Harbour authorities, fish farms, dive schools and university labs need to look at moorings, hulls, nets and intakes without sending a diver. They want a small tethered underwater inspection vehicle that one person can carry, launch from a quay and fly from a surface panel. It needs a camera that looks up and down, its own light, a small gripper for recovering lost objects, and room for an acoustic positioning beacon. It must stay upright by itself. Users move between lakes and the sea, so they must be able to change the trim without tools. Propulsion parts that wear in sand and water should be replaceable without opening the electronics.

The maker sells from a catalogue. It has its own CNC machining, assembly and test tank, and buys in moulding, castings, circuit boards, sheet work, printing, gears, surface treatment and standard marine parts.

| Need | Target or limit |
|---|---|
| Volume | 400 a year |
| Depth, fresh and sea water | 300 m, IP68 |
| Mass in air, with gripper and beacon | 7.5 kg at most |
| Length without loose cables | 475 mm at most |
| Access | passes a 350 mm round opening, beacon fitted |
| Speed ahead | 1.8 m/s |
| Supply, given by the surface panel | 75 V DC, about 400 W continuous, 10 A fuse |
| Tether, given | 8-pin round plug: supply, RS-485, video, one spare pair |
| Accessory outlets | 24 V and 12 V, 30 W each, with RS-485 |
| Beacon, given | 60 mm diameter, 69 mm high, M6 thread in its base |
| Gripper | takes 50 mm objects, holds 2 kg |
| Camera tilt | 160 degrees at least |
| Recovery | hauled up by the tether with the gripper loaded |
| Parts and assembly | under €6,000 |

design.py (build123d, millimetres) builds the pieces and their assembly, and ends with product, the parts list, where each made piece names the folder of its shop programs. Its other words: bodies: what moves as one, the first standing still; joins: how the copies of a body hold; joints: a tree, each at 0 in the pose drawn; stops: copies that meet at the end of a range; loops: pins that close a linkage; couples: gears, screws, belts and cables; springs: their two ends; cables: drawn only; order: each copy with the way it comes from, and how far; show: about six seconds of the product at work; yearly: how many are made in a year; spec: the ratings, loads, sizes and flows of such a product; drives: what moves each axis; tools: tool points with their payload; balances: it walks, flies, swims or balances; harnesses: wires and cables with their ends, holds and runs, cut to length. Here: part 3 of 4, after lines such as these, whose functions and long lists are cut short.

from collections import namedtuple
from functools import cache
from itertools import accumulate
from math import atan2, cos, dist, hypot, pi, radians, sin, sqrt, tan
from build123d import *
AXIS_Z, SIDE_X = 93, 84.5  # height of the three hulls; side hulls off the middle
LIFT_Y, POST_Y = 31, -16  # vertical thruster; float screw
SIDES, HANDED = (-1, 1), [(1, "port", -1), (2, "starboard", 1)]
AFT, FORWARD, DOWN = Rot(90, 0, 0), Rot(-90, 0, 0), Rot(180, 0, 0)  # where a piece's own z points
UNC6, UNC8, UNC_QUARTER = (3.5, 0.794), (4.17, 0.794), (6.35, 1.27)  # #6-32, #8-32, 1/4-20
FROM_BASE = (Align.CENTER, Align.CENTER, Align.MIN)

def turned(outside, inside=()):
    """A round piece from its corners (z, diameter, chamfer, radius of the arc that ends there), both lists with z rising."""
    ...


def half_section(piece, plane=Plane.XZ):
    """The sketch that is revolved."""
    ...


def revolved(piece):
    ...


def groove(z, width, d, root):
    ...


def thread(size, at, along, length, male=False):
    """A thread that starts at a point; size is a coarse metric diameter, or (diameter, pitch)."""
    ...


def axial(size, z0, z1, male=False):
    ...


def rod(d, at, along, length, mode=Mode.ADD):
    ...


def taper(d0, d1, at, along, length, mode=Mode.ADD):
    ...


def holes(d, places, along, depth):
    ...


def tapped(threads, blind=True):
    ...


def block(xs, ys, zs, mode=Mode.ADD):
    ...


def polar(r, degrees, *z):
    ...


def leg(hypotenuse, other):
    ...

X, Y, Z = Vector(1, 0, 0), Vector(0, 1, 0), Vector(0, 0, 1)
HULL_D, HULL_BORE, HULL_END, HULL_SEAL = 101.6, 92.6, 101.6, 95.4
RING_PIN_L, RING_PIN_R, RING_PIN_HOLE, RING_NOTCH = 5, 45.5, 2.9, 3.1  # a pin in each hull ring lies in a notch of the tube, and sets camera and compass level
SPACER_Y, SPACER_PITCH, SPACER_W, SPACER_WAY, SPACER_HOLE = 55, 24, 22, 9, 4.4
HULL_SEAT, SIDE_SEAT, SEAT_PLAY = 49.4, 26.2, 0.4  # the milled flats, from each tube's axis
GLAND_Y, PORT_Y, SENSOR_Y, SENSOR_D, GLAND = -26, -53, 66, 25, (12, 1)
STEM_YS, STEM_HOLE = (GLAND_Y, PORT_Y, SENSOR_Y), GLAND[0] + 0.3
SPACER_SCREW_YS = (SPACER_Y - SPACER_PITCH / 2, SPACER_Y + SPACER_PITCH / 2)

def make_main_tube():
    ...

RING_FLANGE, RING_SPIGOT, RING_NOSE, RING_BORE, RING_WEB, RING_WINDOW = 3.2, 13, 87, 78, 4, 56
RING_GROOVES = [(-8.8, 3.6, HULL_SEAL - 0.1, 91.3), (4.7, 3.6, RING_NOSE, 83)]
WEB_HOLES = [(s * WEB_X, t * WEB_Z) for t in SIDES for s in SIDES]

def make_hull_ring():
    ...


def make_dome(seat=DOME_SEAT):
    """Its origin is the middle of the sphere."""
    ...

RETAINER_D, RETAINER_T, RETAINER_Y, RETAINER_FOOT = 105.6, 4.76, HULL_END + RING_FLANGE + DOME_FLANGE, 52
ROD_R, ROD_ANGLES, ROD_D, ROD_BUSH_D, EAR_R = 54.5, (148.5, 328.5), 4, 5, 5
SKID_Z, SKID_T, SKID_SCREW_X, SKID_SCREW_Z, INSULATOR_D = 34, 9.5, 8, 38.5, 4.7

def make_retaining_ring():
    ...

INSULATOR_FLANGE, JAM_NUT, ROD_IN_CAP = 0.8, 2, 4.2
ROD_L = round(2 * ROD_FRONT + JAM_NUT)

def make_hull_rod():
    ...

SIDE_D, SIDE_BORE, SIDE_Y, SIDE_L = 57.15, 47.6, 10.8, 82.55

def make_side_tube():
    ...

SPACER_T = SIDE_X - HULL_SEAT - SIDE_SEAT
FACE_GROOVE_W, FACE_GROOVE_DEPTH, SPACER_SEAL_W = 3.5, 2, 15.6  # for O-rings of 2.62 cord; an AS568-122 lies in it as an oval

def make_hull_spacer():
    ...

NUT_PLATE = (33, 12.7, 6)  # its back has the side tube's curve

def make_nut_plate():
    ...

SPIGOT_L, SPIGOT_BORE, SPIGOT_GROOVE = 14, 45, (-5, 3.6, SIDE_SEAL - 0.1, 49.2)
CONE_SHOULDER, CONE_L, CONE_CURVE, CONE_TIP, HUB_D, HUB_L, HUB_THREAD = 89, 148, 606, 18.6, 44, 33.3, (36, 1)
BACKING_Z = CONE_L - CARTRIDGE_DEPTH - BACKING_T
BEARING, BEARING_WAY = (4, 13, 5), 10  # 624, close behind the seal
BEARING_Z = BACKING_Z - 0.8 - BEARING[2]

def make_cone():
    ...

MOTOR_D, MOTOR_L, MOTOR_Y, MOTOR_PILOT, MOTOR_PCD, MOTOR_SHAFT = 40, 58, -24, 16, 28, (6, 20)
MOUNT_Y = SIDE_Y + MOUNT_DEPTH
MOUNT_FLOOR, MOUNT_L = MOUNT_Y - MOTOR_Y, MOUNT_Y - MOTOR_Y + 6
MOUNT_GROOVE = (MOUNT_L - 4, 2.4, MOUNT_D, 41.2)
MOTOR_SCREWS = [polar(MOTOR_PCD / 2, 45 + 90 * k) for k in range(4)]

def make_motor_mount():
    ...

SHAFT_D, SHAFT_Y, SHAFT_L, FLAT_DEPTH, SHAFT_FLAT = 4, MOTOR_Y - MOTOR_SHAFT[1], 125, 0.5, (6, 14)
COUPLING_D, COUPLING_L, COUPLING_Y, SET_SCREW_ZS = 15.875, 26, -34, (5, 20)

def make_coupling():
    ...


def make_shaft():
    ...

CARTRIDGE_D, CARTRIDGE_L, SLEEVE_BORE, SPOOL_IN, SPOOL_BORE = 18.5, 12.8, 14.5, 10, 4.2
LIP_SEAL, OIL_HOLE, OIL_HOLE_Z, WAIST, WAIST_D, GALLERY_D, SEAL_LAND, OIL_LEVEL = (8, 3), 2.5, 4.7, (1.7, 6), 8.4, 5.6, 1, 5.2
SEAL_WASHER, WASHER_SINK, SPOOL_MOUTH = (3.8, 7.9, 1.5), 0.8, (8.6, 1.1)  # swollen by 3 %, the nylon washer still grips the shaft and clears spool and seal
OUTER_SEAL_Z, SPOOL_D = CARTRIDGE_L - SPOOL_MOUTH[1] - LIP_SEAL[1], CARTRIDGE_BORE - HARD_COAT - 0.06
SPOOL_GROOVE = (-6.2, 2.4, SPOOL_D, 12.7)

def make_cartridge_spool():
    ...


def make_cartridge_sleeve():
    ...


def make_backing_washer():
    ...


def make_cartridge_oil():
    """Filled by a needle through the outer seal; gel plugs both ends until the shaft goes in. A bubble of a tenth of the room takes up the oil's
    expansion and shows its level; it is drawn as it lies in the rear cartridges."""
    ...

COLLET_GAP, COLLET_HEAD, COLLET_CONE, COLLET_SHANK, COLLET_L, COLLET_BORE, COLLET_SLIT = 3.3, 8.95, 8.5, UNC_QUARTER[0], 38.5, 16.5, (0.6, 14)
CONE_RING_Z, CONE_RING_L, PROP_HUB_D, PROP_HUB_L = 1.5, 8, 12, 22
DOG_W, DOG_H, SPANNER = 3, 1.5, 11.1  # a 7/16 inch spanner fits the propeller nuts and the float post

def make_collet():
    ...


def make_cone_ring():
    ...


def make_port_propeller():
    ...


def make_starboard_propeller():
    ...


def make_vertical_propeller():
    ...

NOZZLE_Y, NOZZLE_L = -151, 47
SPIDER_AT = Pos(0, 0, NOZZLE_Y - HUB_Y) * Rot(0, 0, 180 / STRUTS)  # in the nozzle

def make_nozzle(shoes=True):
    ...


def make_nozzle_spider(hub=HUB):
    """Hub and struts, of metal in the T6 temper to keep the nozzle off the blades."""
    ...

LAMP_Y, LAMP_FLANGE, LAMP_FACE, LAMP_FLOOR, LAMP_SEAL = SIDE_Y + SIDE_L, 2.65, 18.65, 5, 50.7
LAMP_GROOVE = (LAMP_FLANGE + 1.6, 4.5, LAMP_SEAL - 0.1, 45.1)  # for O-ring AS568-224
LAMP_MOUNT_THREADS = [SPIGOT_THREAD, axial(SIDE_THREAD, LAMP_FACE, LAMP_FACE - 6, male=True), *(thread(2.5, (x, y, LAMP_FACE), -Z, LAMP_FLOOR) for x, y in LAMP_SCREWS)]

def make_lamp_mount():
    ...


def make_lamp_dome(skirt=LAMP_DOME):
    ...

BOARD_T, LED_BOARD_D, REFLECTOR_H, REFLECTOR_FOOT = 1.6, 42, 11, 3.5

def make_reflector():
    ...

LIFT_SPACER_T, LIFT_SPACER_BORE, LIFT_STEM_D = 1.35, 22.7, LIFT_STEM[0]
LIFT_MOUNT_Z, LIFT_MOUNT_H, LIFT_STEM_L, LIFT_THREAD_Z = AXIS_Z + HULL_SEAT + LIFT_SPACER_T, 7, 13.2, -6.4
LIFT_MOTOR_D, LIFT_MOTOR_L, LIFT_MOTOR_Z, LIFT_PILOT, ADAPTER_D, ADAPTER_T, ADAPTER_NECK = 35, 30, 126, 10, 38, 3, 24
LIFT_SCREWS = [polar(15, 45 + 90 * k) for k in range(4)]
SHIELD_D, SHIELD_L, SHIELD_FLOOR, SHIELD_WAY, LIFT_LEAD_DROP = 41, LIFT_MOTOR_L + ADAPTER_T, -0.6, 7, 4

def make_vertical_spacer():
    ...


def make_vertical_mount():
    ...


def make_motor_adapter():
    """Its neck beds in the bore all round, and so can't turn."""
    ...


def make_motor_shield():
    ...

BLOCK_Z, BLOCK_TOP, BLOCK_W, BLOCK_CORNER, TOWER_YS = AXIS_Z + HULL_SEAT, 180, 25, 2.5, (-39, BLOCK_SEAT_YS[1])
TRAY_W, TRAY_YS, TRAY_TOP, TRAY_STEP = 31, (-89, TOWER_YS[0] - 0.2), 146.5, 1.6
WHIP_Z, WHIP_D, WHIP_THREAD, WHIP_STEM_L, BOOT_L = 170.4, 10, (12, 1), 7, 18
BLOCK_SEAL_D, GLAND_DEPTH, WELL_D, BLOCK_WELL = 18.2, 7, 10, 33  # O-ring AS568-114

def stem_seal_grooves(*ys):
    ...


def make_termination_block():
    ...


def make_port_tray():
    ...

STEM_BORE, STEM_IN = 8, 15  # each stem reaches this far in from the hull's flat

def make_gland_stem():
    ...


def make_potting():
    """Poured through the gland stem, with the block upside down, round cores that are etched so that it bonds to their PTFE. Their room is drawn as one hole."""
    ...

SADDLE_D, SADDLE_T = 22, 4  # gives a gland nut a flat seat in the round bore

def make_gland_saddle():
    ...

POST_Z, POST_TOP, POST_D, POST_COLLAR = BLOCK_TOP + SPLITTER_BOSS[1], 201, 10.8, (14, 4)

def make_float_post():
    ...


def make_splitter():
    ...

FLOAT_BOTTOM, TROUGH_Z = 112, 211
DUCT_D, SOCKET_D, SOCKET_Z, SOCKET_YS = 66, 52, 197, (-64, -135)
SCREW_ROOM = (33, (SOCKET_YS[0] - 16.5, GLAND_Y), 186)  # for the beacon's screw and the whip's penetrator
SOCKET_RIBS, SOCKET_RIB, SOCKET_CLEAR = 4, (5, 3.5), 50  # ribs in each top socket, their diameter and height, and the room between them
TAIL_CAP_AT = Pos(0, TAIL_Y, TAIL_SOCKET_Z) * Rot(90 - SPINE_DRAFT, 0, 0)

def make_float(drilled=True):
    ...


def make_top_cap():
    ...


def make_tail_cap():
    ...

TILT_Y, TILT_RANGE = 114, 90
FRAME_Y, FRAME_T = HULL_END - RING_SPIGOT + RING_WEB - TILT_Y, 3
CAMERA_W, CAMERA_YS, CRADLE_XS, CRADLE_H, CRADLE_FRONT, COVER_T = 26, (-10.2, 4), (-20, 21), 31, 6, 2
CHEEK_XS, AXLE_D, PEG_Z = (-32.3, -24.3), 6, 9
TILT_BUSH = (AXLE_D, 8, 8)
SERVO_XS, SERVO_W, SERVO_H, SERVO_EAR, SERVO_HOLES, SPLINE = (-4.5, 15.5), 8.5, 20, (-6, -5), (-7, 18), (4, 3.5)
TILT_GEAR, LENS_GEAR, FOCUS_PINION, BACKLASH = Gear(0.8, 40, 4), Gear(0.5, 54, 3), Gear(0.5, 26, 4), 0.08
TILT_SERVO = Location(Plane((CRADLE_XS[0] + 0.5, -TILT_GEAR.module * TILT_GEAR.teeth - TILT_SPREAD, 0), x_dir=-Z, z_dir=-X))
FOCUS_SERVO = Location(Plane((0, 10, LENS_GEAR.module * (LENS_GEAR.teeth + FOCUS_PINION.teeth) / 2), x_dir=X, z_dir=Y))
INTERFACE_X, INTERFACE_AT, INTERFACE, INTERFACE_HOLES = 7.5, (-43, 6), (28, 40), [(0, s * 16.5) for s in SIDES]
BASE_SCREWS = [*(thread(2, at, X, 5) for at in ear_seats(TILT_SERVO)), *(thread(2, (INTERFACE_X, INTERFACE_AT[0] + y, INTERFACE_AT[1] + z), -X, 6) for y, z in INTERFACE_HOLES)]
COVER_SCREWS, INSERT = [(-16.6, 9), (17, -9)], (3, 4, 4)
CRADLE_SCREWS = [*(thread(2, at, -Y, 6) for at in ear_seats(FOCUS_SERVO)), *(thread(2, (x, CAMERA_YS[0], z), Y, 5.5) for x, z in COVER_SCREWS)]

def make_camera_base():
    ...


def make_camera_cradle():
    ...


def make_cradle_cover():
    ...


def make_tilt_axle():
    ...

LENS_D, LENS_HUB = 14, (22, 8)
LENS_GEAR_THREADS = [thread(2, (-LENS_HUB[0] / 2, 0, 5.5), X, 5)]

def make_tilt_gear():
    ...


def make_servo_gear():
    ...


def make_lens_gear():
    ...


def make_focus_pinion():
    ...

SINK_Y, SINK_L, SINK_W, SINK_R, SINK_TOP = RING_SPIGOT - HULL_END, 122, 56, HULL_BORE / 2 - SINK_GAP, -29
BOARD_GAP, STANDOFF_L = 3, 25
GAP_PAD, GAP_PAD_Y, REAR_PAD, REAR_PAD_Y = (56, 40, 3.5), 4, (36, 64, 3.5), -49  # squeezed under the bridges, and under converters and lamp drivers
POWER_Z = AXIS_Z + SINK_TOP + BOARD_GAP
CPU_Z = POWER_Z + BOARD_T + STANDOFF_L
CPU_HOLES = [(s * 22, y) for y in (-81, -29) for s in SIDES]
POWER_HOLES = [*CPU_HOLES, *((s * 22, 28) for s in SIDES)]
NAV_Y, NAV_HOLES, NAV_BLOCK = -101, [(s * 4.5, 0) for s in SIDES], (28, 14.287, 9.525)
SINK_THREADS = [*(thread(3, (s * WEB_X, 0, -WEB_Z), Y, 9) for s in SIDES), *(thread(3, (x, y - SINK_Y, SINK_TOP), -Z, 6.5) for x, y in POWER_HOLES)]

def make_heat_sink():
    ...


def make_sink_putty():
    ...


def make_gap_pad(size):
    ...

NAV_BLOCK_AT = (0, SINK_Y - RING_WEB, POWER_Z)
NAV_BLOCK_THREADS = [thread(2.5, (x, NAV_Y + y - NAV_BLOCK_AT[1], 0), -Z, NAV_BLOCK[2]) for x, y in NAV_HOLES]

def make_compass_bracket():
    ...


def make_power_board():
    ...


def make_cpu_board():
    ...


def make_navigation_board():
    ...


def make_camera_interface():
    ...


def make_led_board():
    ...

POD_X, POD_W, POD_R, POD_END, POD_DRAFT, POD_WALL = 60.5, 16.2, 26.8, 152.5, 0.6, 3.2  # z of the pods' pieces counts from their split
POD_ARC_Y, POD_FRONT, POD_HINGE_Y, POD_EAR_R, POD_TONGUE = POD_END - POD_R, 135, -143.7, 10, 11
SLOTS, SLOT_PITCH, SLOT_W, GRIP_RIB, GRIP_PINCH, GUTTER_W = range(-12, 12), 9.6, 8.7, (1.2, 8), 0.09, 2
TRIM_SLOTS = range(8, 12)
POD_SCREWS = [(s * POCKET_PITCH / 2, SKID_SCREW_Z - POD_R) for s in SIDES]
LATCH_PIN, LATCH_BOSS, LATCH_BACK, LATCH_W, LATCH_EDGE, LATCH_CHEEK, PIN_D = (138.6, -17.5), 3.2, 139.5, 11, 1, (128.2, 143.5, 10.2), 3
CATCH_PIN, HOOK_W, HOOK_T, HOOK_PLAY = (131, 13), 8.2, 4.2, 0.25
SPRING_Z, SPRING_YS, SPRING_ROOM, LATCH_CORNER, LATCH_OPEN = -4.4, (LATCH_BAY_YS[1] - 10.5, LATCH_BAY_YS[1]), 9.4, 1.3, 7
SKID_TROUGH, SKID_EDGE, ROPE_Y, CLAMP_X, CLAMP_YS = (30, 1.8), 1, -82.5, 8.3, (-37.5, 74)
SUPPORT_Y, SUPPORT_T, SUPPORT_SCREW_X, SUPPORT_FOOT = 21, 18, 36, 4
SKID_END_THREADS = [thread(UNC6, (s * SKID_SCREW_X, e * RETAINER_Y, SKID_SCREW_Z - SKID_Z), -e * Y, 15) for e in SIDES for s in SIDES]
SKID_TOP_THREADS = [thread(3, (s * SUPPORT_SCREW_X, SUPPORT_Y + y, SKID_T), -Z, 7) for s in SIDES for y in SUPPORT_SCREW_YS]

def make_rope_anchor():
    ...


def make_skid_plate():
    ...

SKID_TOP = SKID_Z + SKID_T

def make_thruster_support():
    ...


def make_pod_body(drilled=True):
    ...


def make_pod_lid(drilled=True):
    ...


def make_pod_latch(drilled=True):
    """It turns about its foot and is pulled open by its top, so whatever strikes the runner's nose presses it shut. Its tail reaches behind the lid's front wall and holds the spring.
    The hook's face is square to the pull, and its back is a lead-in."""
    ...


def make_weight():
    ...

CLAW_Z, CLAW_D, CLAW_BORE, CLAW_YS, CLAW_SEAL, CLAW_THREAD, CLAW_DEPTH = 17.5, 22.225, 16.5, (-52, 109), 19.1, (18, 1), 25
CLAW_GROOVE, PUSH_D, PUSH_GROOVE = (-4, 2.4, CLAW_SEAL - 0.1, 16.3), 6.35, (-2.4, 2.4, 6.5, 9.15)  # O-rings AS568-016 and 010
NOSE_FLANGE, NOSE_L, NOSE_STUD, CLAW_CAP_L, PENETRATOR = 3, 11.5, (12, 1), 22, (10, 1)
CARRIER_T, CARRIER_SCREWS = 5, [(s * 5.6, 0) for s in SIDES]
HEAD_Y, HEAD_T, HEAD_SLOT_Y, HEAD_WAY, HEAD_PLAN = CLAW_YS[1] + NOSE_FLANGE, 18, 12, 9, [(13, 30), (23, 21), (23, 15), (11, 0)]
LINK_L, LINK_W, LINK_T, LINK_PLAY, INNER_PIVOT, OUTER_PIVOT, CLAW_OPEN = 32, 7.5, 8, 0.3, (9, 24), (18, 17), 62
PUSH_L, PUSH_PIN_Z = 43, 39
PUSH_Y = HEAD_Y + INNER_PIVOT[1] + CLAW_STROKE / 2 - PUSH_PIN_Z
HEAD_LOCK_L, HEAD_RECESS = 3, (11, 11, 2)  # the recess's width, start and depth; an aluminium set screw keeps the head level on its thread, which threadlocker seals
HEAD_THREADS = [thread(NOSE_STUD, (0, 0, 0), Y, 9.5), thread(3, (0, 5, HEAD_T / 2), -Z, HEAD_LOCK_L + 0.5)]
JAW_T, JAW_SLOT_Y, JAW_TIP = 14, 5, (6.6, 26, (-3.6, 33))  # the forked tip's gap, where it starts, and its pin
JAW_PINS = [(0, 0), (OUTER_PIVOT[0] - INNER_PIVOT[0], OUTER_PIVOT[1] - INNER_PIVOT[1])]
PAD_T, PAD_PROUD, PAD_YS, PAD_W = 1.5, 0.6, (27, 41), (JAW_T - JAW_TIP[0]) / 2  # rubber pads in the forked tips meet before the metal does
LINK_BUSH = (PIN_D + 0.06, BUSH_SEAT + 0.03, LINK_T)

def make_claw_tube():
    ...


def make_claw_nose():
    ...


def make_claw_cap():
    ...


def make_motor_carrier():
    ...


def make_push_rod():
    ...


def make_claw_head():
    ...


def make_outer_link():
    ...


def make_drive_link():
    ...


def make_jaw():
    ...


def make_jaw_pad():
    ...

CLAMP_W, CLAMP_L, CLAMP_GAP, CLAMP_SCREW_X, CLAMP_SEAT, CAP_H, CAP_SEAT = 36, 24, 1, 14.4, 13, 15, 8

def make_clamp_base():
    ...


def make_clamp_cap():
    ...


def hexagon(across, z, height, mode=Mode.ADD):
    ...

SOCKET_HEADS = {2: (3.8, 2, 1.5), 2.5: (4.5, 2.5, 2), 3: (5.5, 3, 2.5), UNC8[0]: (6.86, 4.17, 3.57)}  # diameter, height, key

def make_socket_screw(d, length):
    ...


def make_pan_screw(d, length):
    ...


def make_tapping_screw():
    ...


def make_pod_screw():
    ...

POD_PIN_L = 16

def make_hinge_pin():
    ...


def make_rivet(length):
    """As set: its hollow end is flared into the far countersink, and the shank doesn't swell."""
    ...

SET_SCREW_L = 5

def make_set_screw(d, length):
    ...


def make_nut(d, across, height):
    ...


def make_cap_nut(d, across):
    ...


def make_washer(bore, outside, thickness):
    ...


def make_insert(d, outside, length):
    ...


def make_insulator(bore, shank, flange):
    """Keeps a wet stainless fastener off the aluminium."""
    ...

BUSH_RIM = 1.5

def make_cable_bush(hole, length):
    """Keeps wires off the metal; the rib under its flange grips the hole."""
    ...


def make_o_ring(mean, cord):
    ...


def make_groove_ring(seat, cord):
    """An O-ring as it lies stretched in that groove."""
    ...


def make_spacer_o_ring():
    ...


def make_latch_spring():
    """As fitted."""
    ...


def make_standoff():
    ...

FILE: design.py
MOTOR_THREADS = [thread(3, (x, y, 0), -Z, 5.5) for x, y in MOTOR_SCREWS]


def make_thruster_stator():
    with BuildPart() as stator:
        revolve(half_section(turned([(-MOTOR_L, MOTOR_D, 1), (0, MOTOR_D, 0.5), (0, MOTOR_PILOT - 0.04), (2, MOTOR_PILOT - 0.04, 0.3)],
                                    [(3 - MOTOR_L, 0), (3 - MOTOR_L, 6.04), *groove(9 - MOTOR_L, MOTOR_L - 18, 6.04, 21), (2, 6.04)])), Axis.Z)
        tapped(MOTOR_THREADS)
    return stator.part


def make_thruster_rotor():
    d, length = MOTOR_SHAFT[0] - 0.01, MOTOR_SHAFT[1]
    with BuildPart() as rotor:
        revolve(half_section(turned([(3.1 - MOTOR_L, d), *groove(9.1 - MOTOR_L, MOTOR_L - 18.2, d, 20), (length, d, 0.4)])), Axis.Z)
        block((MOTOR_SHAFT[0] / 2 - FLAT_DEPTH, d), (-d, d), (8, length), Mode.SUBTRACT)
    return rotor.part


LIFT_MOTOR_THREADS = [thread(2.5, (x, y, 0), -Z, 4.5) for x, y in LIFT_SCREWS]
LIFT_SEAL_Z = LIFT_MOUNT_Z + LIFT_MOUNT_H
LIFT_SHAFT_L = round(LIFT_SEAL_Z + CARTRIDGE_L + COLLET_GAP + COLLET_SLIT[1] - LIFT_MOTOR_Z)


def make_vertical_stator():
    with BuildPart() as stator:
        revolve(half_section(turned([(2.6 - LIFT_MOTOR_L, 28), (-7, 28), (-7, LIFT_MOTOR_D), (0, LIFT_MOTOR_D, 0.4), (0, LIFT_PILOT - 0.04), (1.5, LIFT_PILOT - 0.04, 0.3)],
                                    [(2.6 - LIFT_MOTOR_L, SHAFT_D + 0.05), (1.5, SHAFT_D + 0.05)])), Axis.Z)
        tapped(LIFT_MOTOR_THREADS)
    return stator.part


def make_vertical_rotor():
    with BuildPart() as rotor:
        revolve(half_section(turned([(-LIFT_MOTOR_L, LIFT_MOTOR_D, 1.5), (-7.6, LIFT_MOTOR_D)], [(2.5 - LIFT_MOTOR_L, 0), (2.5 - LIFT_MOTOR_L, 29), (-7.6, 29)])), Axis.Z)
        revolve(half_section(turned([(-LIFT_MOTOR_L, SHAFT_D), *groove(1.6, 0.8, SHAFT_D, 7), (LIFT_SHAFT_L, SHAFT_D, 0.5)])), Axis.Z)
    return rotor.part


SERVO_LEAD, SPLINE_THREADS = (SERVO_XS[1], 0, 3 - SERVO_H), [axial(2, SPLINE[1], -1.5)]


def make_servo():
    with BuildPart() as case:
        block(SERVO_XS, (-SERVO_W / 2, SERVO_W / 2), (-SERVO_H, 0))
        block((SERVO_HOLES[0] - 2.5, SERVO_HOLES[1] + 2.5), (-SERVO_W / 2, SERVO_W / 2), SERVO_EAR)
        holes(2.2, [(x, 0, 0) for x in SERVO_HOLES], -Z, SERVO_H)
        holes(SPLINE[0] + 0.06, [(0, 0, 0)], -Z, 6.05)
    return case.part


def make_servo_output():
    with BuildPart() as output:
        rod(SPLINE[0], (0, 0, -6), Z, 6 + SPLINE[1])
        tapped(SPLINE_THREADS)
    return output.part


LENS_THREAD = (12, 0.5)  # S-mount


def make_camera():
    with BuildPart() as camera:
        block((-CAMERA_W / 2, CAMERA_W / 2), (-CAMERA_W / 2, CAMERA_W / 2), CAMERA_YS)
        rod(15, (0, 0, 0), Z, 9)
        holes(LENS_THREAD[0], [(0, 0, 9)], -Z, 9)
    return camera.part


def make_lens():
    return revolved(turned([(2, LENS_THREAD[0], 0.3), (10.5, LENS_THREAD[0]), (10.5, LENS_D), (21, LENS_D, 0.5), (21, 10), (22.5, 0, 0, 9.1)]))


def make_pressure_sensor():
    with BuildPart() as sensor:
        revolve(half_section(turned([(-STEM_IN, GLAND[0], 0.6), (0, GLAND[0]), (0, SENSOR_D), (4.5, SENSOR_D, 1.5)], [(2.5, 0), (2.5, 4), (4.5, 4)])), Axis.Z)
        stem_seal_grooves(0)
    return sensor.part


DESICCANT = (30, 20, 5)


def make_desiccant():
    with BuildPart() as pack:
        Box(*DESICCANT, align=FROM_BASE)
        fillet(pack.edges(), 2)
    return pack.part


PORT_W, PORT_H, PORT_L, PLUG_L, CABLE_D = 27, 14, 39, 24, 6
PORT_FRONT, PORT_Z = TRAY_YS[1], TRAY_TOP + PORT_H / 2
PORT_PINS = [*((4.5 * k, 2.5) for k in range(-2, 3)), *((4.5 * k + 2.25, -2.5) for k in range(-2, 2))]
BEACON_SPUR, CLAW_SPUR, SPUR_L = ((-9, 0, 10), (-0.6, 0, 0.8)), ((-11, -4, 10), (-0.38, -0.25, 0.89)), 18  # where a plug's cable leaves, and which way


def wet_connector(length, pins=True, sockets=True, spur=None):
    """A nine-pin rubber connector; z points away from the termination block."""
    with BuildPart() as body:
        with BuildSketch():
            RectangleRounded(PORT_W, PORT_H, 2.5)
        extrude(amount=length)
        if spur:
            taper(9, CABLE_D + 1.5, *spur, SPUR_L)
        for x, y in PORT_PINS:
            if pins:
                rod(2, (x, y, 0), -Z, 7)
            if sockets:
                holes(1.9, [(x, y, length)], -Z, 8)
    return body.part


PORT_STEM_L, PORT_FLANGE = TRAY_TOP - BLOCK_Z + STEM_IN, (24, 4)


def make_port_stem():
    """The bulkhead socket's brass body, onto which its rubber is vulcanised."""
    with BuildPart() as stem:
        revolve(half_section(turned([(-PORT_STEM_L, GLAND[0], 0.6), (0, GLAND[0]), (0, PORT_FLANGE[0]), PORT_FLANGE[::-1]])), Axis.Z)
        stem_seal_grooves(0)
    return stem.part


def make_accessory_port():
    with BuildPart() as port:
        add(wet_connector(PORT_L, pins=False))
        holes(PORT_FLANGE[0], [(0, -PORT_H / 2, PORT_FRONT - PORT_Y)], Y, PORT_FLANGE[1])
    return port.part


def make_dummy_plug():
    with BuildPart() as plug:
        add(wet_connector(36, sockets=False))
        with BuildSketch(Plane.XZ):
            with Locations((0, 36)):
                RectangleRounded(PORT_W + 1, 60, 10, align=(Align.CENTER, Align.MAX))
        extrude(amount=PORT_H, both=True, mode=Mode.INTERSECT)
        revolve(half_section(turned([(35, 13), (38, 13), (46, 9.5), (74, 9.5), (74, 11.5), (82, 11.5, 1)])), Axis.Z)
    return plug.part


# The penetrator's flange holds an O-ring AS568-014 against the block; the cable's jacket ends on a shoulder inside its hexagon
WHIP_FLANGE, WHIP_HEX, WHIP_NECK, WHIP_GROOVE = (19, 2.2), (16, 6.7), (12.4, 11), (12.6, 17.3, 1.35)  # across, and where each ends; the groove's diameters and depth


def make_whip_stem():
    """The penetrator's brass body; its flange bears the sea's push on the cable."""
    (inner, outer, depth), shoulder = WHIP_GROOVE, WHIP_FLANGE[1]
    with BuildPart() as stem:
        revolve(half_section(turned([(-WHIP_STEM_L, WHIP_THREAD[0], 0.6), (0, WHIP_THREAD[0]), (0, WHIP_FLANGE[0]), WHIP_FLANGE[::-1], (shoulder, WHIP_NECK[0]), WHIP_NECK[::-1]])), Axis.Z)
        hexagon(WHIP_HEX[0], shoulder, WHIP_HEX[1] - shoulder)
        add(make_washer(inner, outer, depth), mode=Mode.SUBTRACT)
        holes(WHIP_D + 0.4, [(0, 0, shoulder)], Z, WHIP_NECK[1])
        holes(STEM_BORE, [(0, 0, shoulder)], -Z, shoulder + WHIP_STEM_L)
    return stem.part


def make_whip_boot():
    """Vulcanised onto the stem's neck and the cable's jacket."""
    (d, end), start = WHIP_NECK, WHIP_HEX[1]
    return revolved(turned([(start, 15), (end + 1, 14.4), (BOOT_L, 11.4)], [(start, d), (end, d), (end, WHIP_D), (BOOT_L, WHIP_D)]))


def make_whip_plug():
    with BuildPart() as plug:
        revolve(half_section(turned([(0, WHIP_D + 1), (4, 14), (4, 17), (8, 25, 0, 4), (20, 25), (21, 27), *groove(36, 0.8, 27, 26), *groove(44, 0.8, 27, 26), (50, 27, 1)], [(34, 0), (34, 20), (50, 20)])), Axis.Z)
        with BuildSketch(Plane.XY.offset(20)):  # the locking sleeve's grip
            Circle(15)
            RegularPolygon(13.05, 10, major_radius=False, mode=Mode.SUBTRACT)
        extrude(amount=16, mode=Mode.SUBTRACT)
        for k in range(8):
            rod(2, polar(5.5, 45 * k, 34), Z, 10)
    return plug.part


def make_loop_tie():
    """A cable tie round both legs of the claw cable's spare loop."""
    with BuildPart() as tie:
        with BuildSketch():
            SlotCenterToCenter(CABLE_D, CABLE_D + 2.4)
            with Locations((0, CABLE_D / 2 + 2.5)):
                RectangleRounded(5, 5, 1)
            SlotCenterToCenter(CABLE_D, CABLE_D, mode=Mode.SUBTRACT)
        extrude(amount=2.4, both=True)
    return tie.part


ROPE_D = 1.6


def make_rope_eye():
    with BuildPart() as eye:
        Torus(3.4, ROPE_D / 2)
        rod(ROPE_D - 0.1, (0, -3.4, 0), -Y, 6)
        rod(4, (0, -8, -1.2), -Y, 9)
    return eye.part


def make_rope_loop():
    with BuildPart() as loop:
        with BuildLine(Plane.XZ) as path:
            Spline((1, 9), (7, 22), (9, 35), (0, 44), (-9, 35), (-7, 22), (-1, 9), tangents=((0, 1), (0, -1)))
        sweep(Face(Wire.make_circle(ROPE_D / 2, Plane(path.line @ 0, z_dir=path.line % 0))), path.line)
        revolve(half_section(turned([(0, 5.5, 1.2), (12, 5.5, 0.5)])), Axis.Z)
    return loop.part


BEACON_H, BEACON_D, BEACON_SOCKET, BEACON_SCREW_Z = 69, 60, (0, -26, 23), 42
BEACON_SCREW_ANGLES, BEACON_GLAND, BEACON_GLAND_L = (-50, 70, 190), (8, 1), 7
GUARD_THREADS = [thread(3, polar(BEACON_D / 2 - 2, a, BEACON_SCREW_Z), polar(-1, a, 0), 7) for a in BEACON_SCREW_ANGLES]
BEACON_THREADS = [axial(6, 0, 13), thread(BEACON_GLAND, BEACON_SOCKET, Y, 8), *GUARD_THREADS]


def make_beacon():
    with BuildPart() as beacon:
        revolve(half_section(turned([(0, SOCKET_CLEAR, 0.8), (4, SOCKET_CLEAR), (5, SOCKET_D - 0.2), (14.5, SOCKET_D - 0.2), (14.5, 54), *groove(26, 0.6, 54, 53), (40, BEACON_D), (BEACON_H, BEACON_D, 1.2)],
                                    [(44, 0), (44, 52), (BEACON_H, 52, 0.8)])), Axis.Z)
        for k in range(6):
            with BuildSketch(Plane(polar(22, 60 * k - 84, 55), x_dir=Z, z_dir=polar(1, 60 * k - 84, 0))):
                RectangleRounded(21, 19, 7)
            extrude(amount=10, mode=Mode.SUBTRACT)
        revolve(half_section(turned([(44, 26), (63, 26, 2)])), Axis.Z)  # transducer
        holes(12, [BEACON_SOCKET], -Y, 4)
        for t in GUARD_THREADS:
            holes(6.4, [t["from"]], Vector(t["from"]) - Vector(t["to"]), 4)
        tapped(BEACON_THREADS)
    return beacon.part


def make_beacon_gland():
    with BuildPart() as gland:
        revolve(half_section(turned([(-6, BEACON_GLAND[0], 0.6), (0, BEACON_GLAND[0]), (0, 9.5), (BEACON_GLAND_L, 9.5, 1)])), Axis.Z)
        hexagon(10, 0, 4)
    return gland.part


CLAW_MOTOR_L, LEAD_SCREW_L = 95, 25.5

CLAW_MOTOR_THREADS = [thread(2, (x, y, 0), -Z, 4.5) for x, y in CARRIER_SCREWS]


def make_claw_motor():
    with BuildPart() as motor:
        revolve(half_section(turned([(-CLAW_MOTOR_L, 16, 0.5), (0, 16, 0.3), (0, 5.95), (2, 5.95)], [(-10.05, 0), (-10.05, 4.05), (2, 4.05)])), Axis.Z)
        tapped(CLAW_MOTOR_THREADS)
    return motor.part


PENETRATOR_L = 22


def make_penetrator():
    with BuildPart() as gland:
        revolve(half_section(turned([(-8, PENETRATOR[0], 0.6), (0, PENETRATOR[0]), (0, 13), (15, 13), (PENETRATOR_L, 9)])), Axis.Z)
        hexagon(14, 0, 13)
        holes(CABLE_D, [(0, 0, -8)], Z, PENETRATOR_L + 8)
    return gland.part


# ---------------------------------------------------------------- Places
def place(at, along, across=None):
    return Location(Plane(at, x_dir=across, z_dir=along))


def seated(owner, threads, grip):
    """Where the screws for these tapped holes bear, through this much of other pieces."""
    ways = [(Vector(t["from"]) - Vector(t["to"])).normalized() for t in threads]
    return [owner * place(Vector(t["from"]) + way * grip, way) for t, way in zip(threads, ways)]


def up(z, turn=0):
    return Pos(0, 0, z) * Rot(0, 0, turn)


def in_groove(seat):
    return up(seat[0] + seat[1] / 2)


def point(owner, *at):
    return [round(v, 3) for v in (owner * Pos(*at)).position]


def way_of(owner, *along):
    return [round(v, 4) for v in ((owner * Pos(*along)).position - owner.position).normalized()]


HULL = Pos(0, 0, AXIS_Z)
ENDS = [Pos(0, -HULL_END, AXIS_Z) * AFT, Pos(0, HULL_END, AXIS_Z) * FORWARD * up(0, 180)]
RETAINERS = [Pos(0, y, AXIS_Z) * AFT for y in (-RETAINER_Y, RETAINER_Y + RETAINER_T)]
ROD_ENDS = [place((x, e * (RETAINER_Y + RETAINER_T), AXIS_Z + z), e * Y, (-z, 0, x)) for e in (1, -1) for x, z in (polar(ROD_R, a) for a in ROD_ANGLES)]
SPACERS = [place((s * HULL_SEAT, SPACER_Y, AXIS_Z), s * X, Y) for s in SIDES]
HULL_SCREWS = [place((s * leg(HULL_BORE / 2, SOCKET_HEADS[UNC8[0]][0] / 2), y, AXIS_Z), -s * X) for s in SIDES for y in SPACER_SCREW_YS]
WIRE_BUSHES = [place((s * x, SPACER_Y, AXIS_Z), s * out * X) for s in SIDES for x, out in ((leg(HULL_BORE / 2, SPACER_WAY / 2 + BUSH_RIM), -1), (SIDE_X - SIDE_BORE / 2 + NUT_PLATE[2], 1))]
aft = lambda y: [Pos(s * SIDE_X, y, AXIS_Z) * AFT for s in SIDES]
CONES, MOUNTS, MOTORS, COUPLINGS = aft(SIDE_Y), aft(MOUNT_Y), aft(MOTOR_Y), aft(COUPLING_Y)
NOZZLE_TURNS, PROP_TURNS = (0, -23), (53, 54, 0)  # a nozzle stands where its thread comes tight
NOZZLES = [p * up(0, turn) for p, turn in zip(aft(NOZZLE_Y), NOZZLE_TURNS)]
LIFT = Pos(0, LIFT_Y, 0)
LIFT_MOTOR = LIFT * up(LIFT_MOTOR_Z)
CARTRIDGES = [*(c * up(CONE_L) for c in CONES), LIFT * up(LIFT_SEAL_Z)]
COLLETS = [c * up(CARTRIDGE_L + COLLET_GAP, turn) for c, turn in zip(CARTRIDGES, PROP_TURNS)]
PROPS = [c * up(CONE_RING_Z + CONE_RING_L) for c in COLLETS]
LAMPS = [Pos(s * SIDE_X, LAMP_Y, AXIS_Z) * FORWARD for s in SIDES]
BLOCK = Pos(0, 0, BLOCK_Z)
GLAND_NUT = (18, 6)
SADDLE_Z = AXIS_Z + HULL_BORE / 2 - SADDLE_T
PORT, PORT_STEM, WHIP = Pos(0, PORT_FRONT, PORT_Z) * AFT, Pos(0, PORT_Y, TRAY_TOP), Pos(0, TOWER_YS[0], WHIP_Z) * AFT
PLUGS = [PORT * up(PORT_L + k * PLUG_L) for k in range(3)]
SINK = Pos(0, SINK_Y, AXIS_Z)
CAMERA = Pos(0, TILT_Y, AXIS_Z)
SERVOS = [CAMERA * TILT_SERVO, CAMERA * FOCUS_SERVO]
TILT_WHEEL = CAMERA * place((CRADLE_XS[0], 0, 0), -X, Z)
LENS_WHEEL = CAMERA * FORWARD * up(FOCUS_SERVO.position.Y + 1, 90)
SKID = Pos(0, 0, SKID_Z)
PODS = [Pos(s * POD_X, 0, POD_R) for s in SIDES]
CLAW_FRONT, CLAW_REAR, HEAD = Pos(0, CLAW_YS[1], CLAW_Z) * FORWARD, Pos(0, CLAW_YS[0], CLAW_Z) * AFT, Pos(0, HEAD_Y, CLAW_Z)
CLAW_MOTOR = CLAW_FRONT * up(-CLAW_DEPTH)
HANDS = [HEAD * Rot(0, 180, 0), HEAD]
JAWS = [h * Pos(*INNER_PIVOT) * Pos(*polar(LINK_L, 90 - CLAW_OPEN)) for h in HANDS]
PUSH_PIN = Pos(0, PUSH_Y + PUSH_PIN_Z, CLAW_Z)
CLAMPS = [Pos(0, y, CLAW_Z) for y in CLAMP_YS]
BEACON = Pos(0, SOCKET_YS[0], SOCKET_Z)
BEACON_INLET = BEACON * Pos(*BEACON_SOCKET) * AFT
WHIP_PLUG = place((-16, -277, 288), (-0.32, -0.82, -0.47))
ROPE_LOOP = place((-46, -258, 202), (-0.42, -0.2, 0.88), (0.88, 0, 0.42))
LOOP_TIE = place((-47, -186, 157), (-0.68, -0.52, 0.52), (0.6, -0.79, 0))
FLOAT_WASHER, BEACON_WASHER, ROPE_WASHER, POD_SPACER = (6.6, 18, 1.6), (6.4, 24, 3), (4.4, 13, 1.9), (4.3, 7.9, 8.7)

if __name__ == "__main__":
    hull_ring, dome, retaining_ring, hull_rod, side_tube, hull_spacer, nut_plate = make_hull_ring(), make_dome(), make_retaining_ring(), make_hull_rod(), make_side_tube(), make_hull_spacer(), make_nut_plate()
    cone, motor_mount, coupling, shaft, stator, rotor = make_cone(), make_motor_mount(), make_coupling(), make_shaft(), make_thruster_stator(), make_thruster_rotor()
    spool, sleeve, collet, cone_ring, nozzle, spider = make_cartridge_spool(), make_cartridge_sleeve(), make_collet(), make_cone_ring(), make_nozzle(), make_nozzle_spider()
    lamp_mount, lamp_dome, reflector, led_board, servo, servo_output = make_lamp_mount(), make_lamp_dome(), make_reflector(), make_led_board(), make_servo(), make_servo_output()
    support, pod_body, pod_lid, pod_latch, weight = make_thruster_support(), make_pod_body(), make_pod_lid(), make_pod_latch(), make_weight()
    drive_link, outer_link, jaw, clamp_base, clamp_cap = make_drive_link(), make_outer_link(), make_jaw(), make_clamp_base(), make_clamp_cap()
    socket_screw, pan_screw, washer, nut, cap_nut, o_ring, groove_ring = map(cache, (make_socket_screw, make_pan_screw, make_washer, make_nut, make_cap_nut, make_o_ring, make_groove_ring))
    oval_ring, set_screw, standoff, insulator, pod_screw, tapping_screw = make_spacer_o_ring(), make_set_screw(4, SET_SCREW_L), make_standoff(), make_insulator(3.6, INSULATOR_D, 7.4), make_pod_screw(), make_tapping_screw()
    pin, rivet = cache(lambda length: revolved(turned([(0, PIN_D, 0.3), (length, PIN_D, 0.3)]))), cache(make_rivet)
    assembly = Compound(children=[
        HULL * make_main_tube(),  # Main tube-1
        *[Pos(s * SIDE_X, SIDE_Y, AXIS_Z) * Rot(0, 90 + 90 * s, 0) * side_tube for s in SIDES],  # Side tube
        *[p * hull_spacer for p in SPACERS],  # Hull spacer
        *[p * up(z) * oval_ring for p in SPACERS for z in (FACE_GROOVE_DEPTH / 2, SPACER_T - FACE_GROOVE_DEPTH / 2)],  # Spacer O-ring
        *[place((s * (SIDE_X - SIDE_BORE / 2), SPACER_Y, AXIS_Z), -s * X, Y) * nut_plate for s in SIDES],  # Nut plate
        *[p * socket_screw(UNC8[0], 19.05) for p in HULL_SCREWS],  # Hull screw
        *[p * make_cable_bush(SPACER_WAY, 10.3) for p in WIRE_BUSHES],  # Wire bush
        *[p * hull_ring for p in ENDS],  # Hull ring
        *[p * place((0, RING_PIN_R, 0), Y) * pin(RING_PIN_L) for p in ENDS],  # Ring pin
        *[p * in_groove(RING_GROOVES[0]) * groove_ring(RING_GROOVES[0], 2.62) for p in ENDS],  # Hull O-ring
        *[p * in_groove(RING_GROOVES[1]) * groove_ring(RING_GROOVES[1], 2.62) for p in ENDS],  # Dome O-ring
        *[p * dome for p in ENDS],  # Dome
        *[p * retaining_ring for p in RETAINERS],  # Retaining ring
        *[p * up(INSULATOR_FLANGE + ROD_IN_CAP - ROD_L) * hull_rod for p in ROD_ENDS[:2]],  # Hull rod
        *[p * make_insulator(ROD_D + 0.1, ROD_BUSH_D, 9) for p in ROD_ENDS],  # Rod washer
        *[p * up(INSULATOR_FLANGE) * nut(4, 7, JAM_NUT) for p in ROD_ENDS[2:]],  # Jam nut
        *[p * up(INSULATOR_FLANGE + z) * cap_nut(4, 7) for p, z in zip(ROD_ENDS, (0, 0, JAM_NUT, JAM_NUT))],  # Rod nut
        *[p * motor_mount for p in MOUNTS],  # Motor mount
        *[p * in_groove(MOUNT_GROOVE) * groove_ring(MOUNT_GROOVE, 1.78) for p in MOUNTS],  # Mount O-ring
        *[p * stator for p in MOTORS],  # Thruster stator
        *[p * rotor for p in MOTORS],  # Thruster rotor
        *[q * socket_screw(3, 10) for p in MOTORS for q in seated(p, MOTOR_THREADS, MOUNT_L - MOUNT_FLOOR)],  # Motor screw
        *[p * coupling for p in COUPLINGS],  # Coupling
        *[p * place((d / 2 - FLAT_DEPTH + SET_SCREW_L, 0, z), X) * set_screw for p in COUPLINGS for z, d in zip(SET_SCREW_ZS, (MOTOR_SHAFT[0], SHAFT_D))],  # Set screw
        *[p * shaft for p in aft(SHAFT_Y)],  # Shaft
        *[p * up(BEARING_Z) * washer(BEARING[0], 6.9, BEARING[2]) for p in CONES],  # Bearing inner ring
        *[p * up(BEARING_Z) * washer(7, *BEARING[1:]) for p in CONES],  # Bearing outer ring
        *[p * up(BACKING_Z) * make_backing_washer() for p in CONES],  # Backing washer
        *[p * cone for p in CONES],  # Cone
        *[p * in_groove(SPIGOT_GROOVE) * groove_ring(SPIGOT_GROOVE, 2.62) for p in (*CONES, *LAMPS)],  # Spigot O-ring
        *[p * spool for p in CARTRIDGES],  # Cartridge spool
        *[p * sleeve for p in CARTRIDGES],  # Cartridge sleeve
        *[p * make_cartridge_oil() for p in CARTRIDGES],  # Cartridge oil
        *[p * in_groove(SPOOL_GROOVE) * groove_ring(SPOOL_GROOVE, 1.78) for p in CARTRIDGES],  # Cartridge O-ring
        *[p * up(z) * washer(SHAFT_D - 0.1, LIP_SEAL[0] + 0.1, LIP_SEAL[1]) for p in CARTRIDGES for z in (-SPOOL_IN, OUTER_SEAL_Z)],  # Lip seal
        *[p * up(CARTRIDGE_L - WASHER_SINK) * washer(*SEAL_WASHER) for p in CARTRIDGES],  # Cartridge washer
        *[p * collet for p in COLLETS],  # Collet
        *[p * up(CONE_RING_Z) * cone_ring for p in COLLETS],  # Cone ring
        PROPS[0] * make_port_propeller(),  # Port propeller-1
        PROPS[1] * make_starboard_propeller(),  # Starboard propeller-1
        PROPS[2] * make_vertical_propeller(),  # Vertical propeller-1
        *[p * up(PROP_HUB_L) * cap_nut(UNC_QUARTER[0], SPANNER) for p in PROPS],  # Propeller nut
        *[p * SPIDER_AT * spider for p in NOZZLES],  # Nozzle spider
        *[p * nozzle for p in NOZZLES],  # Nozzle
        *[p * lamp_mount for p in LAMPS],  # Lamp mount
        *[p * up(LAMP_FACE) * led_board for p in LAMPS],  # LED board
        *[p * up(LAMP_FACE + BOARD_T) * reflector for p in LAMPS],  # Reflector
        *[q * socket_screw(2.5, 10) for p in LAMPS for q in seated(p, LAMP_MOUNT_THREADS[2:], BOARD_T + REFLECTOR_FOOT)],  # Lamp screw
        *[p * in_groove(LAMP_GROOVE) * groove_ring(LAMP_GROOVE, 3.53) for p in LAMPS],  # Lamp O-ring
        *[p * up(LAMP_FLANGE) * lamp_dome for p in LAMPS],  # Lamp dome
        LIFT * up(AXIS_Z + HULL_SEAT) * make_vertical_spacer(),  # Vertical spacer-1
        LIFT * up(LIFT_MOUNT_Z - LIFT_SPACER_T / 2) * o_ring(LIFT_STEM_D + 1.78, 1.78),  # Vertical O-ring-1
        LIFT * up(LIFT_MOUNT_Z) * make_vertical_mount(),  # Vertical mount-1
        LIFT_MOTOR * make_motor_adapter(),  # Motor adapter-1
        LIFT_MOTOR * up(-LIFT_MOTOR_L) * make_motor_shield(),  # Motor shield-1
        LIFT_MOTOR * place((-SHIELD_D / 2, 0, -LIFT_LEAD_DROP), -X) * make_cable_bush(SHIELD_WAY, 2.5),  # Shield bush-1
        LIFT_MOTOR * make_vertical_stator(),  # Vertical stator-1
        LIFT_MOTOR * make_vertical_rotor(),  # Vertical rotor-1
        *[p * socket_screw(2.5, 6) for p in seated(LIFT_MOTOR, LIFT_MOTOR_THREADS, ADAPTER_T)],  # Adapter screw
        BLOCK * make_termination_block(),  # Termination block-1
        BLOCK * make_port_tray(),  # Port tray-1
        BLOCK * Pos(0, GLAND_Y, -STEM_IN) * make_gland_stem(),  # Gland stem-1
        BLOCK * Pos(0, GLAND_Y, 0) * make_potting(),  # Potting-1
        BLOCK * Pos(0, SENSOR_Y, 0) * make_pressure_sensor(),  # Pressure sensor-1
        *[p * up(FACE_GROOVE_DEPTH / 2) * o_ring(BLOCK_SEAL_D, 2.62) for p in (*(BLOCK * Pos(0, y, 0) for y in STEM_YS), PORT_STEM)],  # Gland O-ring
        *[Pos(0, y, SADDLE_Z) * make_gland_saddle() for y in STEM_YS],  # Gland saddle
        *[place((0, y, SADDLE_Z), -Z, X) * nut(GLAND[0], *GLAND_NUT) for y in STEM_YS],  # Gland nut
        PORT * make_accessory_port(),  # Accessory port-1
        PORT_STEM * make_port_stem(),  # Port stem-1
        PLUGS[0] * wet_connector(PLUG_L, spur=BEACON_SPUR),  # Beacon plug-1
        PLUGS[1] * wet_connector(PLUG_L, spur=CLAW_SPUR),  # Claw plug-1
        PLUGS[2] * make_dummy_plug(),  # Dummy plug-1
        LOOP_TIE * make_loop_tie(),  # Loop tie-1
        WHIP * make_whip_stem(),  # Whip stem-1
        WHIP * make_whip_boot(),  # Whip boot-1
        WHIP * up(WHIP_GROOVE[2] / 2) * o_ring(WHIP_GROOVE[0] + 1.78, 1.78),  # Whip O-ring-1
        WHIP_PLUG * make_whip_plug(),  # Whip plug-1
        Location() * make_splitter(),  # Splitter-1
        Pos(0, POST_Y, POST_Z) * make_float_post(),  # Float post-1
        SINK * make_heat_sink(),  # Heat sink-1
        SINK * Pos(0, SINK_L, 0) * make_sink_putty(),  # Sink putty-1
        Pos(0, GAP_PAD_Y, AXIS_Z + SINK_TOP) * make_gap_pad(GAP_PAD),  # Thermal pad-1
        Pos(0, REAR_PAD_Y, AXIS_Z + SINK_TOP) * make_gap_pad(REAR_PAD),  # Rear thermal pad-1
        *[Pos(x, y, AXIS_Z + SINK_TOP) * washer(3.2, 6, BOARD_GAP) for x, y in POWER_HOLES],  # Board spacer
        up(POWER_Z) * make_power_board(),  # Power board-1
        *[Pos(x, y, POWER_Z + BOARD_T) * standoff for x, y in CPU_HOLES],  # Standoff
        *[Pos(x, y, POWER_Z + BOARD_T) * pan_screw(3, 10) for x, y in POWER_HOLES[4:]],  # Power board screw
        up(CPU_Z) * make_cpu_board(),  # CPU board-1
        *[Pos(x, y, CPU_Z + BOARD_T) * pan_screw(3, 6) for x, y in CPU_HOLES],  # CPU board screw
        Pos(*NAV_BLOCK_AT) * make_compass_bracket(),  # Compass bracket-1
        *[p * socket_screw(3, 25) for p in seated(SINK, SINK_THREADS[:2], RING_WEB + NAV_BLOCK[1])],  # Sink screw
        Pos(0, NAV_Y, POWER_Z) * make_navigation_board(),  # Navigation board-1
        *[p * pan_screw(2.5, 8) for p in seated(Pos(*NAV_BLOCK_AT), NAV_BLOCK_THREADS, BOARD_T)],  # Compass screw
        Pos(0, 60, AXIS_Z - leg(HULL_BORE / 2, DESICCANT[1] / 2 - 2)) * Rot(0, 0, 90) * make_desiccant(),  # Desiccant-1
        CAMERA * make_camera_base(),  # Camera base-1
        *[CAMERA * place((x, FRAME_Y + FRAME_T, z), Y) * socket_screw(3, 10) for x, z in WEB_HOLES],  # Camera screw
        *[CAMERA * place((x, FRAME_Y - RING_WEB, z), -Y, X) * nut(3, 5.5, 2.4) for x, z in WEB_HOLES],  # Camera nut
        CAMERA * make_camera_cradle(),  # Camera cradle-1
        TILT_WHEEL * make_insert(*INSERT),  # Cradle insert-1
        CAMERA * Pos(0, CAMERA_YS[0], 0) * AFT * make_cradle_cover(),  # Cradle cover-1
        *[p * tapping_screw for p in seated(CAMERA, CRADLE_SCREWS[2:], COVER_T)],  # Cover screw
        CAMERA * FORWARD * make_camera(),  # Camera-1
        CAMERA * FORWARD * make_lens(),  # Lens-1
        LENS_WHEEL * make_lens_gear(),  # Lens gear-1
        seated(LENS_WHEEL, LENS_GEAR_THREADS, 0)[0] * make_set_screw(2, 4),  # Lens set screw-1
        SERVOS[0] * servo,  # Servo-1
        SERVOS[0] * servo_output,  # Servo output-1
        SERVOS[1] * make_servo(),  # Focus servo-1
        SERVOS[1] * make_servo_output(),  # Focus servo output-1
        *[p * Pos(x, 0, SERVO_EAR[1]) * tapping_screw for p in SERVOS for x in SERVO_HOLES],  # Servo screw
        SERVOS[0] * up(0.5, 180 / TILT_GEAR.teeth) * make_servo_gear(),  # Servo gear-1
        SERVOS[1] * up(0.5, 90 + 180 / FOCUS_PINION.teeth) * make_focus_pinion(),  # Focus pinion-1
        *[p * up(0.5 + TILT_GEAR.width) * pan_screw(2, 5) for p in SERVOS],  # Gear screw
        TILT_WHEEL * make_tilt_gear(),  # Tilt gear-1
        TILT_WHEEL * up(TILT_GEAR.width) * make_tilt_axle(),  # Tilt axle-1
        CAMERA * place((CHEEK_XS[0], 0, 0), X) * washer(*TILT_BUSH),  # Tilt bush-1
        CAMERA * place((INTERFACE_X, *INTERFACE_AT), X, Y) * make_camera_interface(),  # Camera interface-1
        *[p * tapping_screw for p in seated(CAMERA, BASE_SCREWS[2:], BOARD_T)],  # Interface screw
        SKID * make_skid_plate(),  # Skid plate-1
        *[p * insulator for p in seated(SKID, SKID_END_THREADS, RETAINER_T)],  # Insulator
        *[p * pan_screw(UNC6[0], 19.05) for p in seated(SKID, SKID_END_THREADS, RETAINER_T + INSULATOR_FLANGE)],  # Skid screw
        *[Pos(0, SUPPORT_Y, SKID_TOP) * Rot(0, 0, 90 - 90 * s) * support for s in SIDES],  # Thruster support
        *[p * pan_screw(3, 10) for p in seated(SKID, SKID_TOP_THREADS, SUPPORT_FOOT)],  # Support screw
        *[p * pod_body for p in PODS],  # Pod body
        *[p * pod_lid for p in PODS],  # Pod lid
        *[p * pod_latch for p in PODS],  # Pod latch
        *[p * Pos(0, SPRING_YS[0], SPRING_Z) * FORWARD * make_latch_spring() for p in PODS],  # Latch spring
        *[p * place((-POD_SPACER[2] / 2, y, z), X) * washer(*POD_SPACER) for p in PODS for y, z in POD_SCREWS],  # Pod spacer
        *[p * place((s * POD_W / 2, POD_HINGE_Y, 0), s * X) * make_hinge_pin() for s, p in zip(SIDES, PODS)],  # Hinge pin
        *[p * place((-POD_PIN_L / 2, *at), X) * pin(POD_PIN_L) for at in (LATCH_PIN, CATCH_PIN) for p in PODS],  # Pod pin
        *[p * place((s * (POD_W / 2 - 0.12), y, z), s * X) * pod_screw for s, p in zip(SIDES, PODS) for y, z in POD_SCREWS],  # Pod screw
        *[p * Pos(0, SLOT_PITCH * k, POD_WALL - POD_R) * weight for p in PODS for k in TRIM_SLOTS],  # Weight
        SKID * Pos(0, ROPE_Y, 0) * make_rope_anchor(),  # Rope anchor-1
        Pos(0, ROPE_Y, SKID_Z - ROPE_D / 2) * make_rope_eye(),  # Rope eye-1
        Pos(0, ROPE_Y, SKID_Z - ROPE_D) * DOWN * washer(*ROPE_WASHER),  # Rope washer-1
        Pos(0, ROPE_Y, SKID_Z - ROPE_D - ROPE_WASHER[2]) * DOWN * pan_screw(UNC8[0], 9.5),  # Rope screw-1
        ROPE_LOOP * make_rope_loop(),  # Rope loop-1
        *[p * clamp_base for p in CLAMPS],  # Clamp base
        *[p * clamp_cap for p in CLAMPS],  # Clamp cap
        *[p * Pos(s * CLAMP_X, 0, CLAMP_SEAT) * DOWN * pan_screw(3, 10) for p in CLAMPS for s in SIDES],  # Base screw
        *[p * Pos(s * CLAMP_SCREW_X, 0, -CAP_SEAT) * DOWN * pan_screw(3, 16) for p in CLAMPS for s in SIDES],  # Clamp screw
        Pos(0, CLAW_YS[0], CLAW_Z) * FORWARD * make_claw_tube(),  # Claw tube-1
        CLAW_FRONT * make_claw_nose(),  # Claw nose-1
        CLAW_REAR * make_claw_cap(),  # Claw cap-1
        *[p * in_groove(CLAW_GROOVE) * groove_ring(CLAW_GROOVE, 1.78) for p in (CLAW_FRONT, CLAW_REAR)],  # Claw O-ring
        CLAW_FRONT * in_groove(PUSH_GROOVE) * groove_ring(PUSH_GROOVE, 1.78),  # Push rod O-ring-1
        CLAW_REAR * up(CLAW_CAP_L) * make_penetrator(),  # Cable gland-1
        CLAW_MOTOR * make_motor_carrier(),  # Motor carrier-1
        CLAW_MOTOR * make_claw_motor(),  # Claw motor-1
        CLAW_MOTOR * revolved(turned([(-10, 4), (LEAD_SCREW_L, 4, 0.4)])),  # Lead screw-1
        *[p * socket_screw(2, 8) for p in seated(CLAW_MOTOR, CLAW_MOTOR_THREADS, CARRIER_T)],  # Carrier screw
        Pos(0, PUSH_Y, CLAW_Z) * FORWARD * make_push_rod(),  # Push rod-1
        PUSH_PIN * up(-LINK_T / 2) * pin(LINK_T),  # Push pin-1

        HEAD * make_claw_head(),  # Claw head-1
        seated(HEAD, HEAD_THREADS[1:], 0)[0] * make_set_screw(3, HEAD_LOCK_L),  # Head set screw-1
        *[h * Pos(*INNER_PIVOT) * up(0, -CLAW_OPEN) * drive_link for h in HANDS],  # Drive link
        *[h * Pos(*OUTER_PIVOT) * up(0, -CLAW_OPEN) * outer_link for h in HANDS],  # Outer link
        *[h * Pos(*at) * up(-LINK_T / 2, -CLAW_OPEN) * Pos(0, y) * washer(*LINK_BUSH) for at in (INNER_PIVOT, OUTER_PIVOT) for h in HANDS for y in (0, LINK_L)],  # Link bush
        *[p * jaw for p in JAWS],  # Jaw
        *[p * Pos(-INNER_PIVOT[0], 0, s * (JAW_TIP[0] + PAD_W) / 2) * make_jaw_pad() for p in JAWS for s in SIDES],  # Jaw pad
        *[h * Pos(*at, -HEAD_T / 2) * rivet(HEAD_T) for h in HANDS for at in (INNER_PIVOT, OUTER_PIVOT)],  # Head pin
        *[p * Pos(*at, -JAW_T / 2) * rivet(JAW_T) for p in JAWS for at in (*JAW_PINS, JAW_TIP[2])],  # Jaw pin
        Location() * make_float(),  # Float-1
        Pos(0, POST_Y, POST_TOP) * washer(*FLOAT_WASHER),  # Float washer-1
        Pos(0, POST_Y, POST_TOP + FLOAT_WASHER[2]) * pan_screw(UNC_QUARTER[0], 12.7),  # Float screw-1
        Pos(0, SOCKET_YS[1], TROUGH_Z) * make_top_cap(),  # Top cap-1
        TAIL_CAP_AT * make_tail_cap(),  # Tail cap-1
        BEACON * make_beacon(),  # Beacon-1
        *[p * pan_screw(3, 6) for p in seated(BEACON, GUARD_THREADS, 0)],  # Guard screw
        BEACON_INLET * make_beacon_gland(),  # Beacon gland-1
        Pos(0, SOCKET_YS[0], SCREW_ROOM[2]) * DOWN * washer(*BEACON_WASHER),  # Beacon washer-1
        Pos(0, SOCKET_YS[0], SCREW_ROOM[2] - BEACON_WASHER[2]) * DOWN * pan_screw(6, 25),  # Beacon screw-1
    ])


# ---------------------------------------------------------------- Wiring
# The nets on each plug, from pin 1
TETHER_PINS = ["VIDEO_N", "VIDEO_P", "+75V", "SPARE_P", "GND", "SPARE_N", "RS485_B", "RS485_A"]
ACCESSORY_PINS = ["AUX_VIDEO_N", "AUX_VIDEO_P", "+24V_OUT", "SPARE_P", "GND", "SPARE_N", "RS485_A", "RS485_B", "+12V_OUT"]
SUPPLY_PINS = ["+75V", "GND"]
OUTLET_PINS = ["+24V_OUT", "+12V_OUT", "GND", None]  # a blank way keeps like plugs apart
THROUGH_PINS = ["SPARE_P", "SPARE_N", "RS485_A", "RS485_B"]
WHIP_SIGNALS, PORT_SIGNALS = ["VIDEO_N", "VIDEO_P", *THROUGH_PINS], ["AUX_VIDEO_N", "AUX_VIDEO_P", *THROUGH_PINS, None]
LINK_PINS = ["THROTTLE_PORT", "THROTTLE_VERTICAL", "THROTTLE_STARBOARD", "+3V3", "SCL", "SDA", "GND", "DIM", "GND", "+12V"]
SENSOR_PINS = ["+3V3", "SCL", "SDA", "GND"]
RIBBON_PINS = ["+12V", "GND", "CAMERA_VIDEO", "GND", "TILT", "FOCUS"]
CAMERA_PINS, TILT_PINS, FOCUS_PINS = ["+12V", "GND", "CAMERA_VIDEO", None], ["TILT", "+5V", "GND"], ["FOCUS", "+5V", "GND"]  # four ways keep the camera's 12 V from the servos
MOTOR_PINS = {side: [f"{phase}_{side.upper()}" for phase in "UVW"] for side in ("port", "vertical", "starboard")}
LAMP_PINS = {side: [f"LAMP_{pole}_{side.upper()}" for pole in "AK"] for side in ("port", "starboard")}


def lead(copy, owner, at, out, row=(1, 0, 0), by="lead"):
    """Where a unit's own wires leave it, in the unit's coordinates."""
    return {"on": copy, "by": by, "at": point(owner, *at), "out": way_of(owner, *out), "row": way_of(owner, *row)}


def header(copy, ref, **more):
    return {"board": copy, "ref": ref, **more}


def on_power_board(ref):
    """Each lead reaches out of the tube for its housing, and is plugged through the front opening once the board set is in."""
    return header("Power board-1", ref, after="@board set", fitted_in_place=True, keyed="by the length and side of each lead")


def loom(name, after, first, last, length, way, nets, wire, colours, amps, **run):
    """Wires from pin to pin between two ends."""
    return {"name": name, "after": after, "ends": {"a": first, "b": last}, "runs": [{"via": ["a", length, *map(list, way), "b"], **run}],
            "wires": [[net, f"a.{k}", f"b.{k}", f"{wire} {colour}", amps] for k, (net, colour) in enumerate(zip(nets, colours.split()), 1)]}


def ribbon(name, after, first, last, length, way, nets, **run):
    return {"name": name, "after": after, "ends": {"a": first, "b": last}, "runs": [{"via": ["a", length, *map(list, way), "b"], **run}],
            "cables": [{"kind": f"ribbon {len(nets)}-way", "from": "a", "to": "b", "cores": [[net, str(k), str(k), "grey", 0.7 if net in ("+12V", "GND") else 0.02] for k, net in enumerate(nets, 1)]}]}


CORES = {"+75V": (1.25, "red", 5.4), "GND": (1.25, "black", 5.4), "+24V_OUT": (0.5, "orange", 1.25), "+12V_OUT": (0.5, "yellow", 2.5),  # mm2, colour, amps
         **{net: (0.22, colour, 0.05) for net, colour in (("VIDEO_N", "white"), ("VIDEO_P", "green"), ("AUX_VIDEO_N", "white"), ("AUX_VIDEO_P", "violet"),
                                                           ("RS485_A", "blue"), ("RS485_B", "brown"), ("SPARE_P", "pink"), ("SPARE_N", "grey"))}}


def pigtails(start, nets, power, signals):
    """A penetrator's cores: the thick ones go to the power board, the thin ones to the CPU board, one to a contact."""
    ends = {net: f"{end}.{k}" for end, pins in (("power", power), ("signals", signals)) for k, net in enumerate(pins, 1)}
    return [[net, f"{start}.{k}", ends[net], "{} mm2 PTFE {}".format(*CORES[net]), CORES[net][2]] for k, net in enumerate(nets, 1)]


def on_cpu_board(ref):
    """Plugged through the rear ring's window."""
    return header("CPU board-1", ref, after="@board set", fitted_in_place=True, keyed="label")
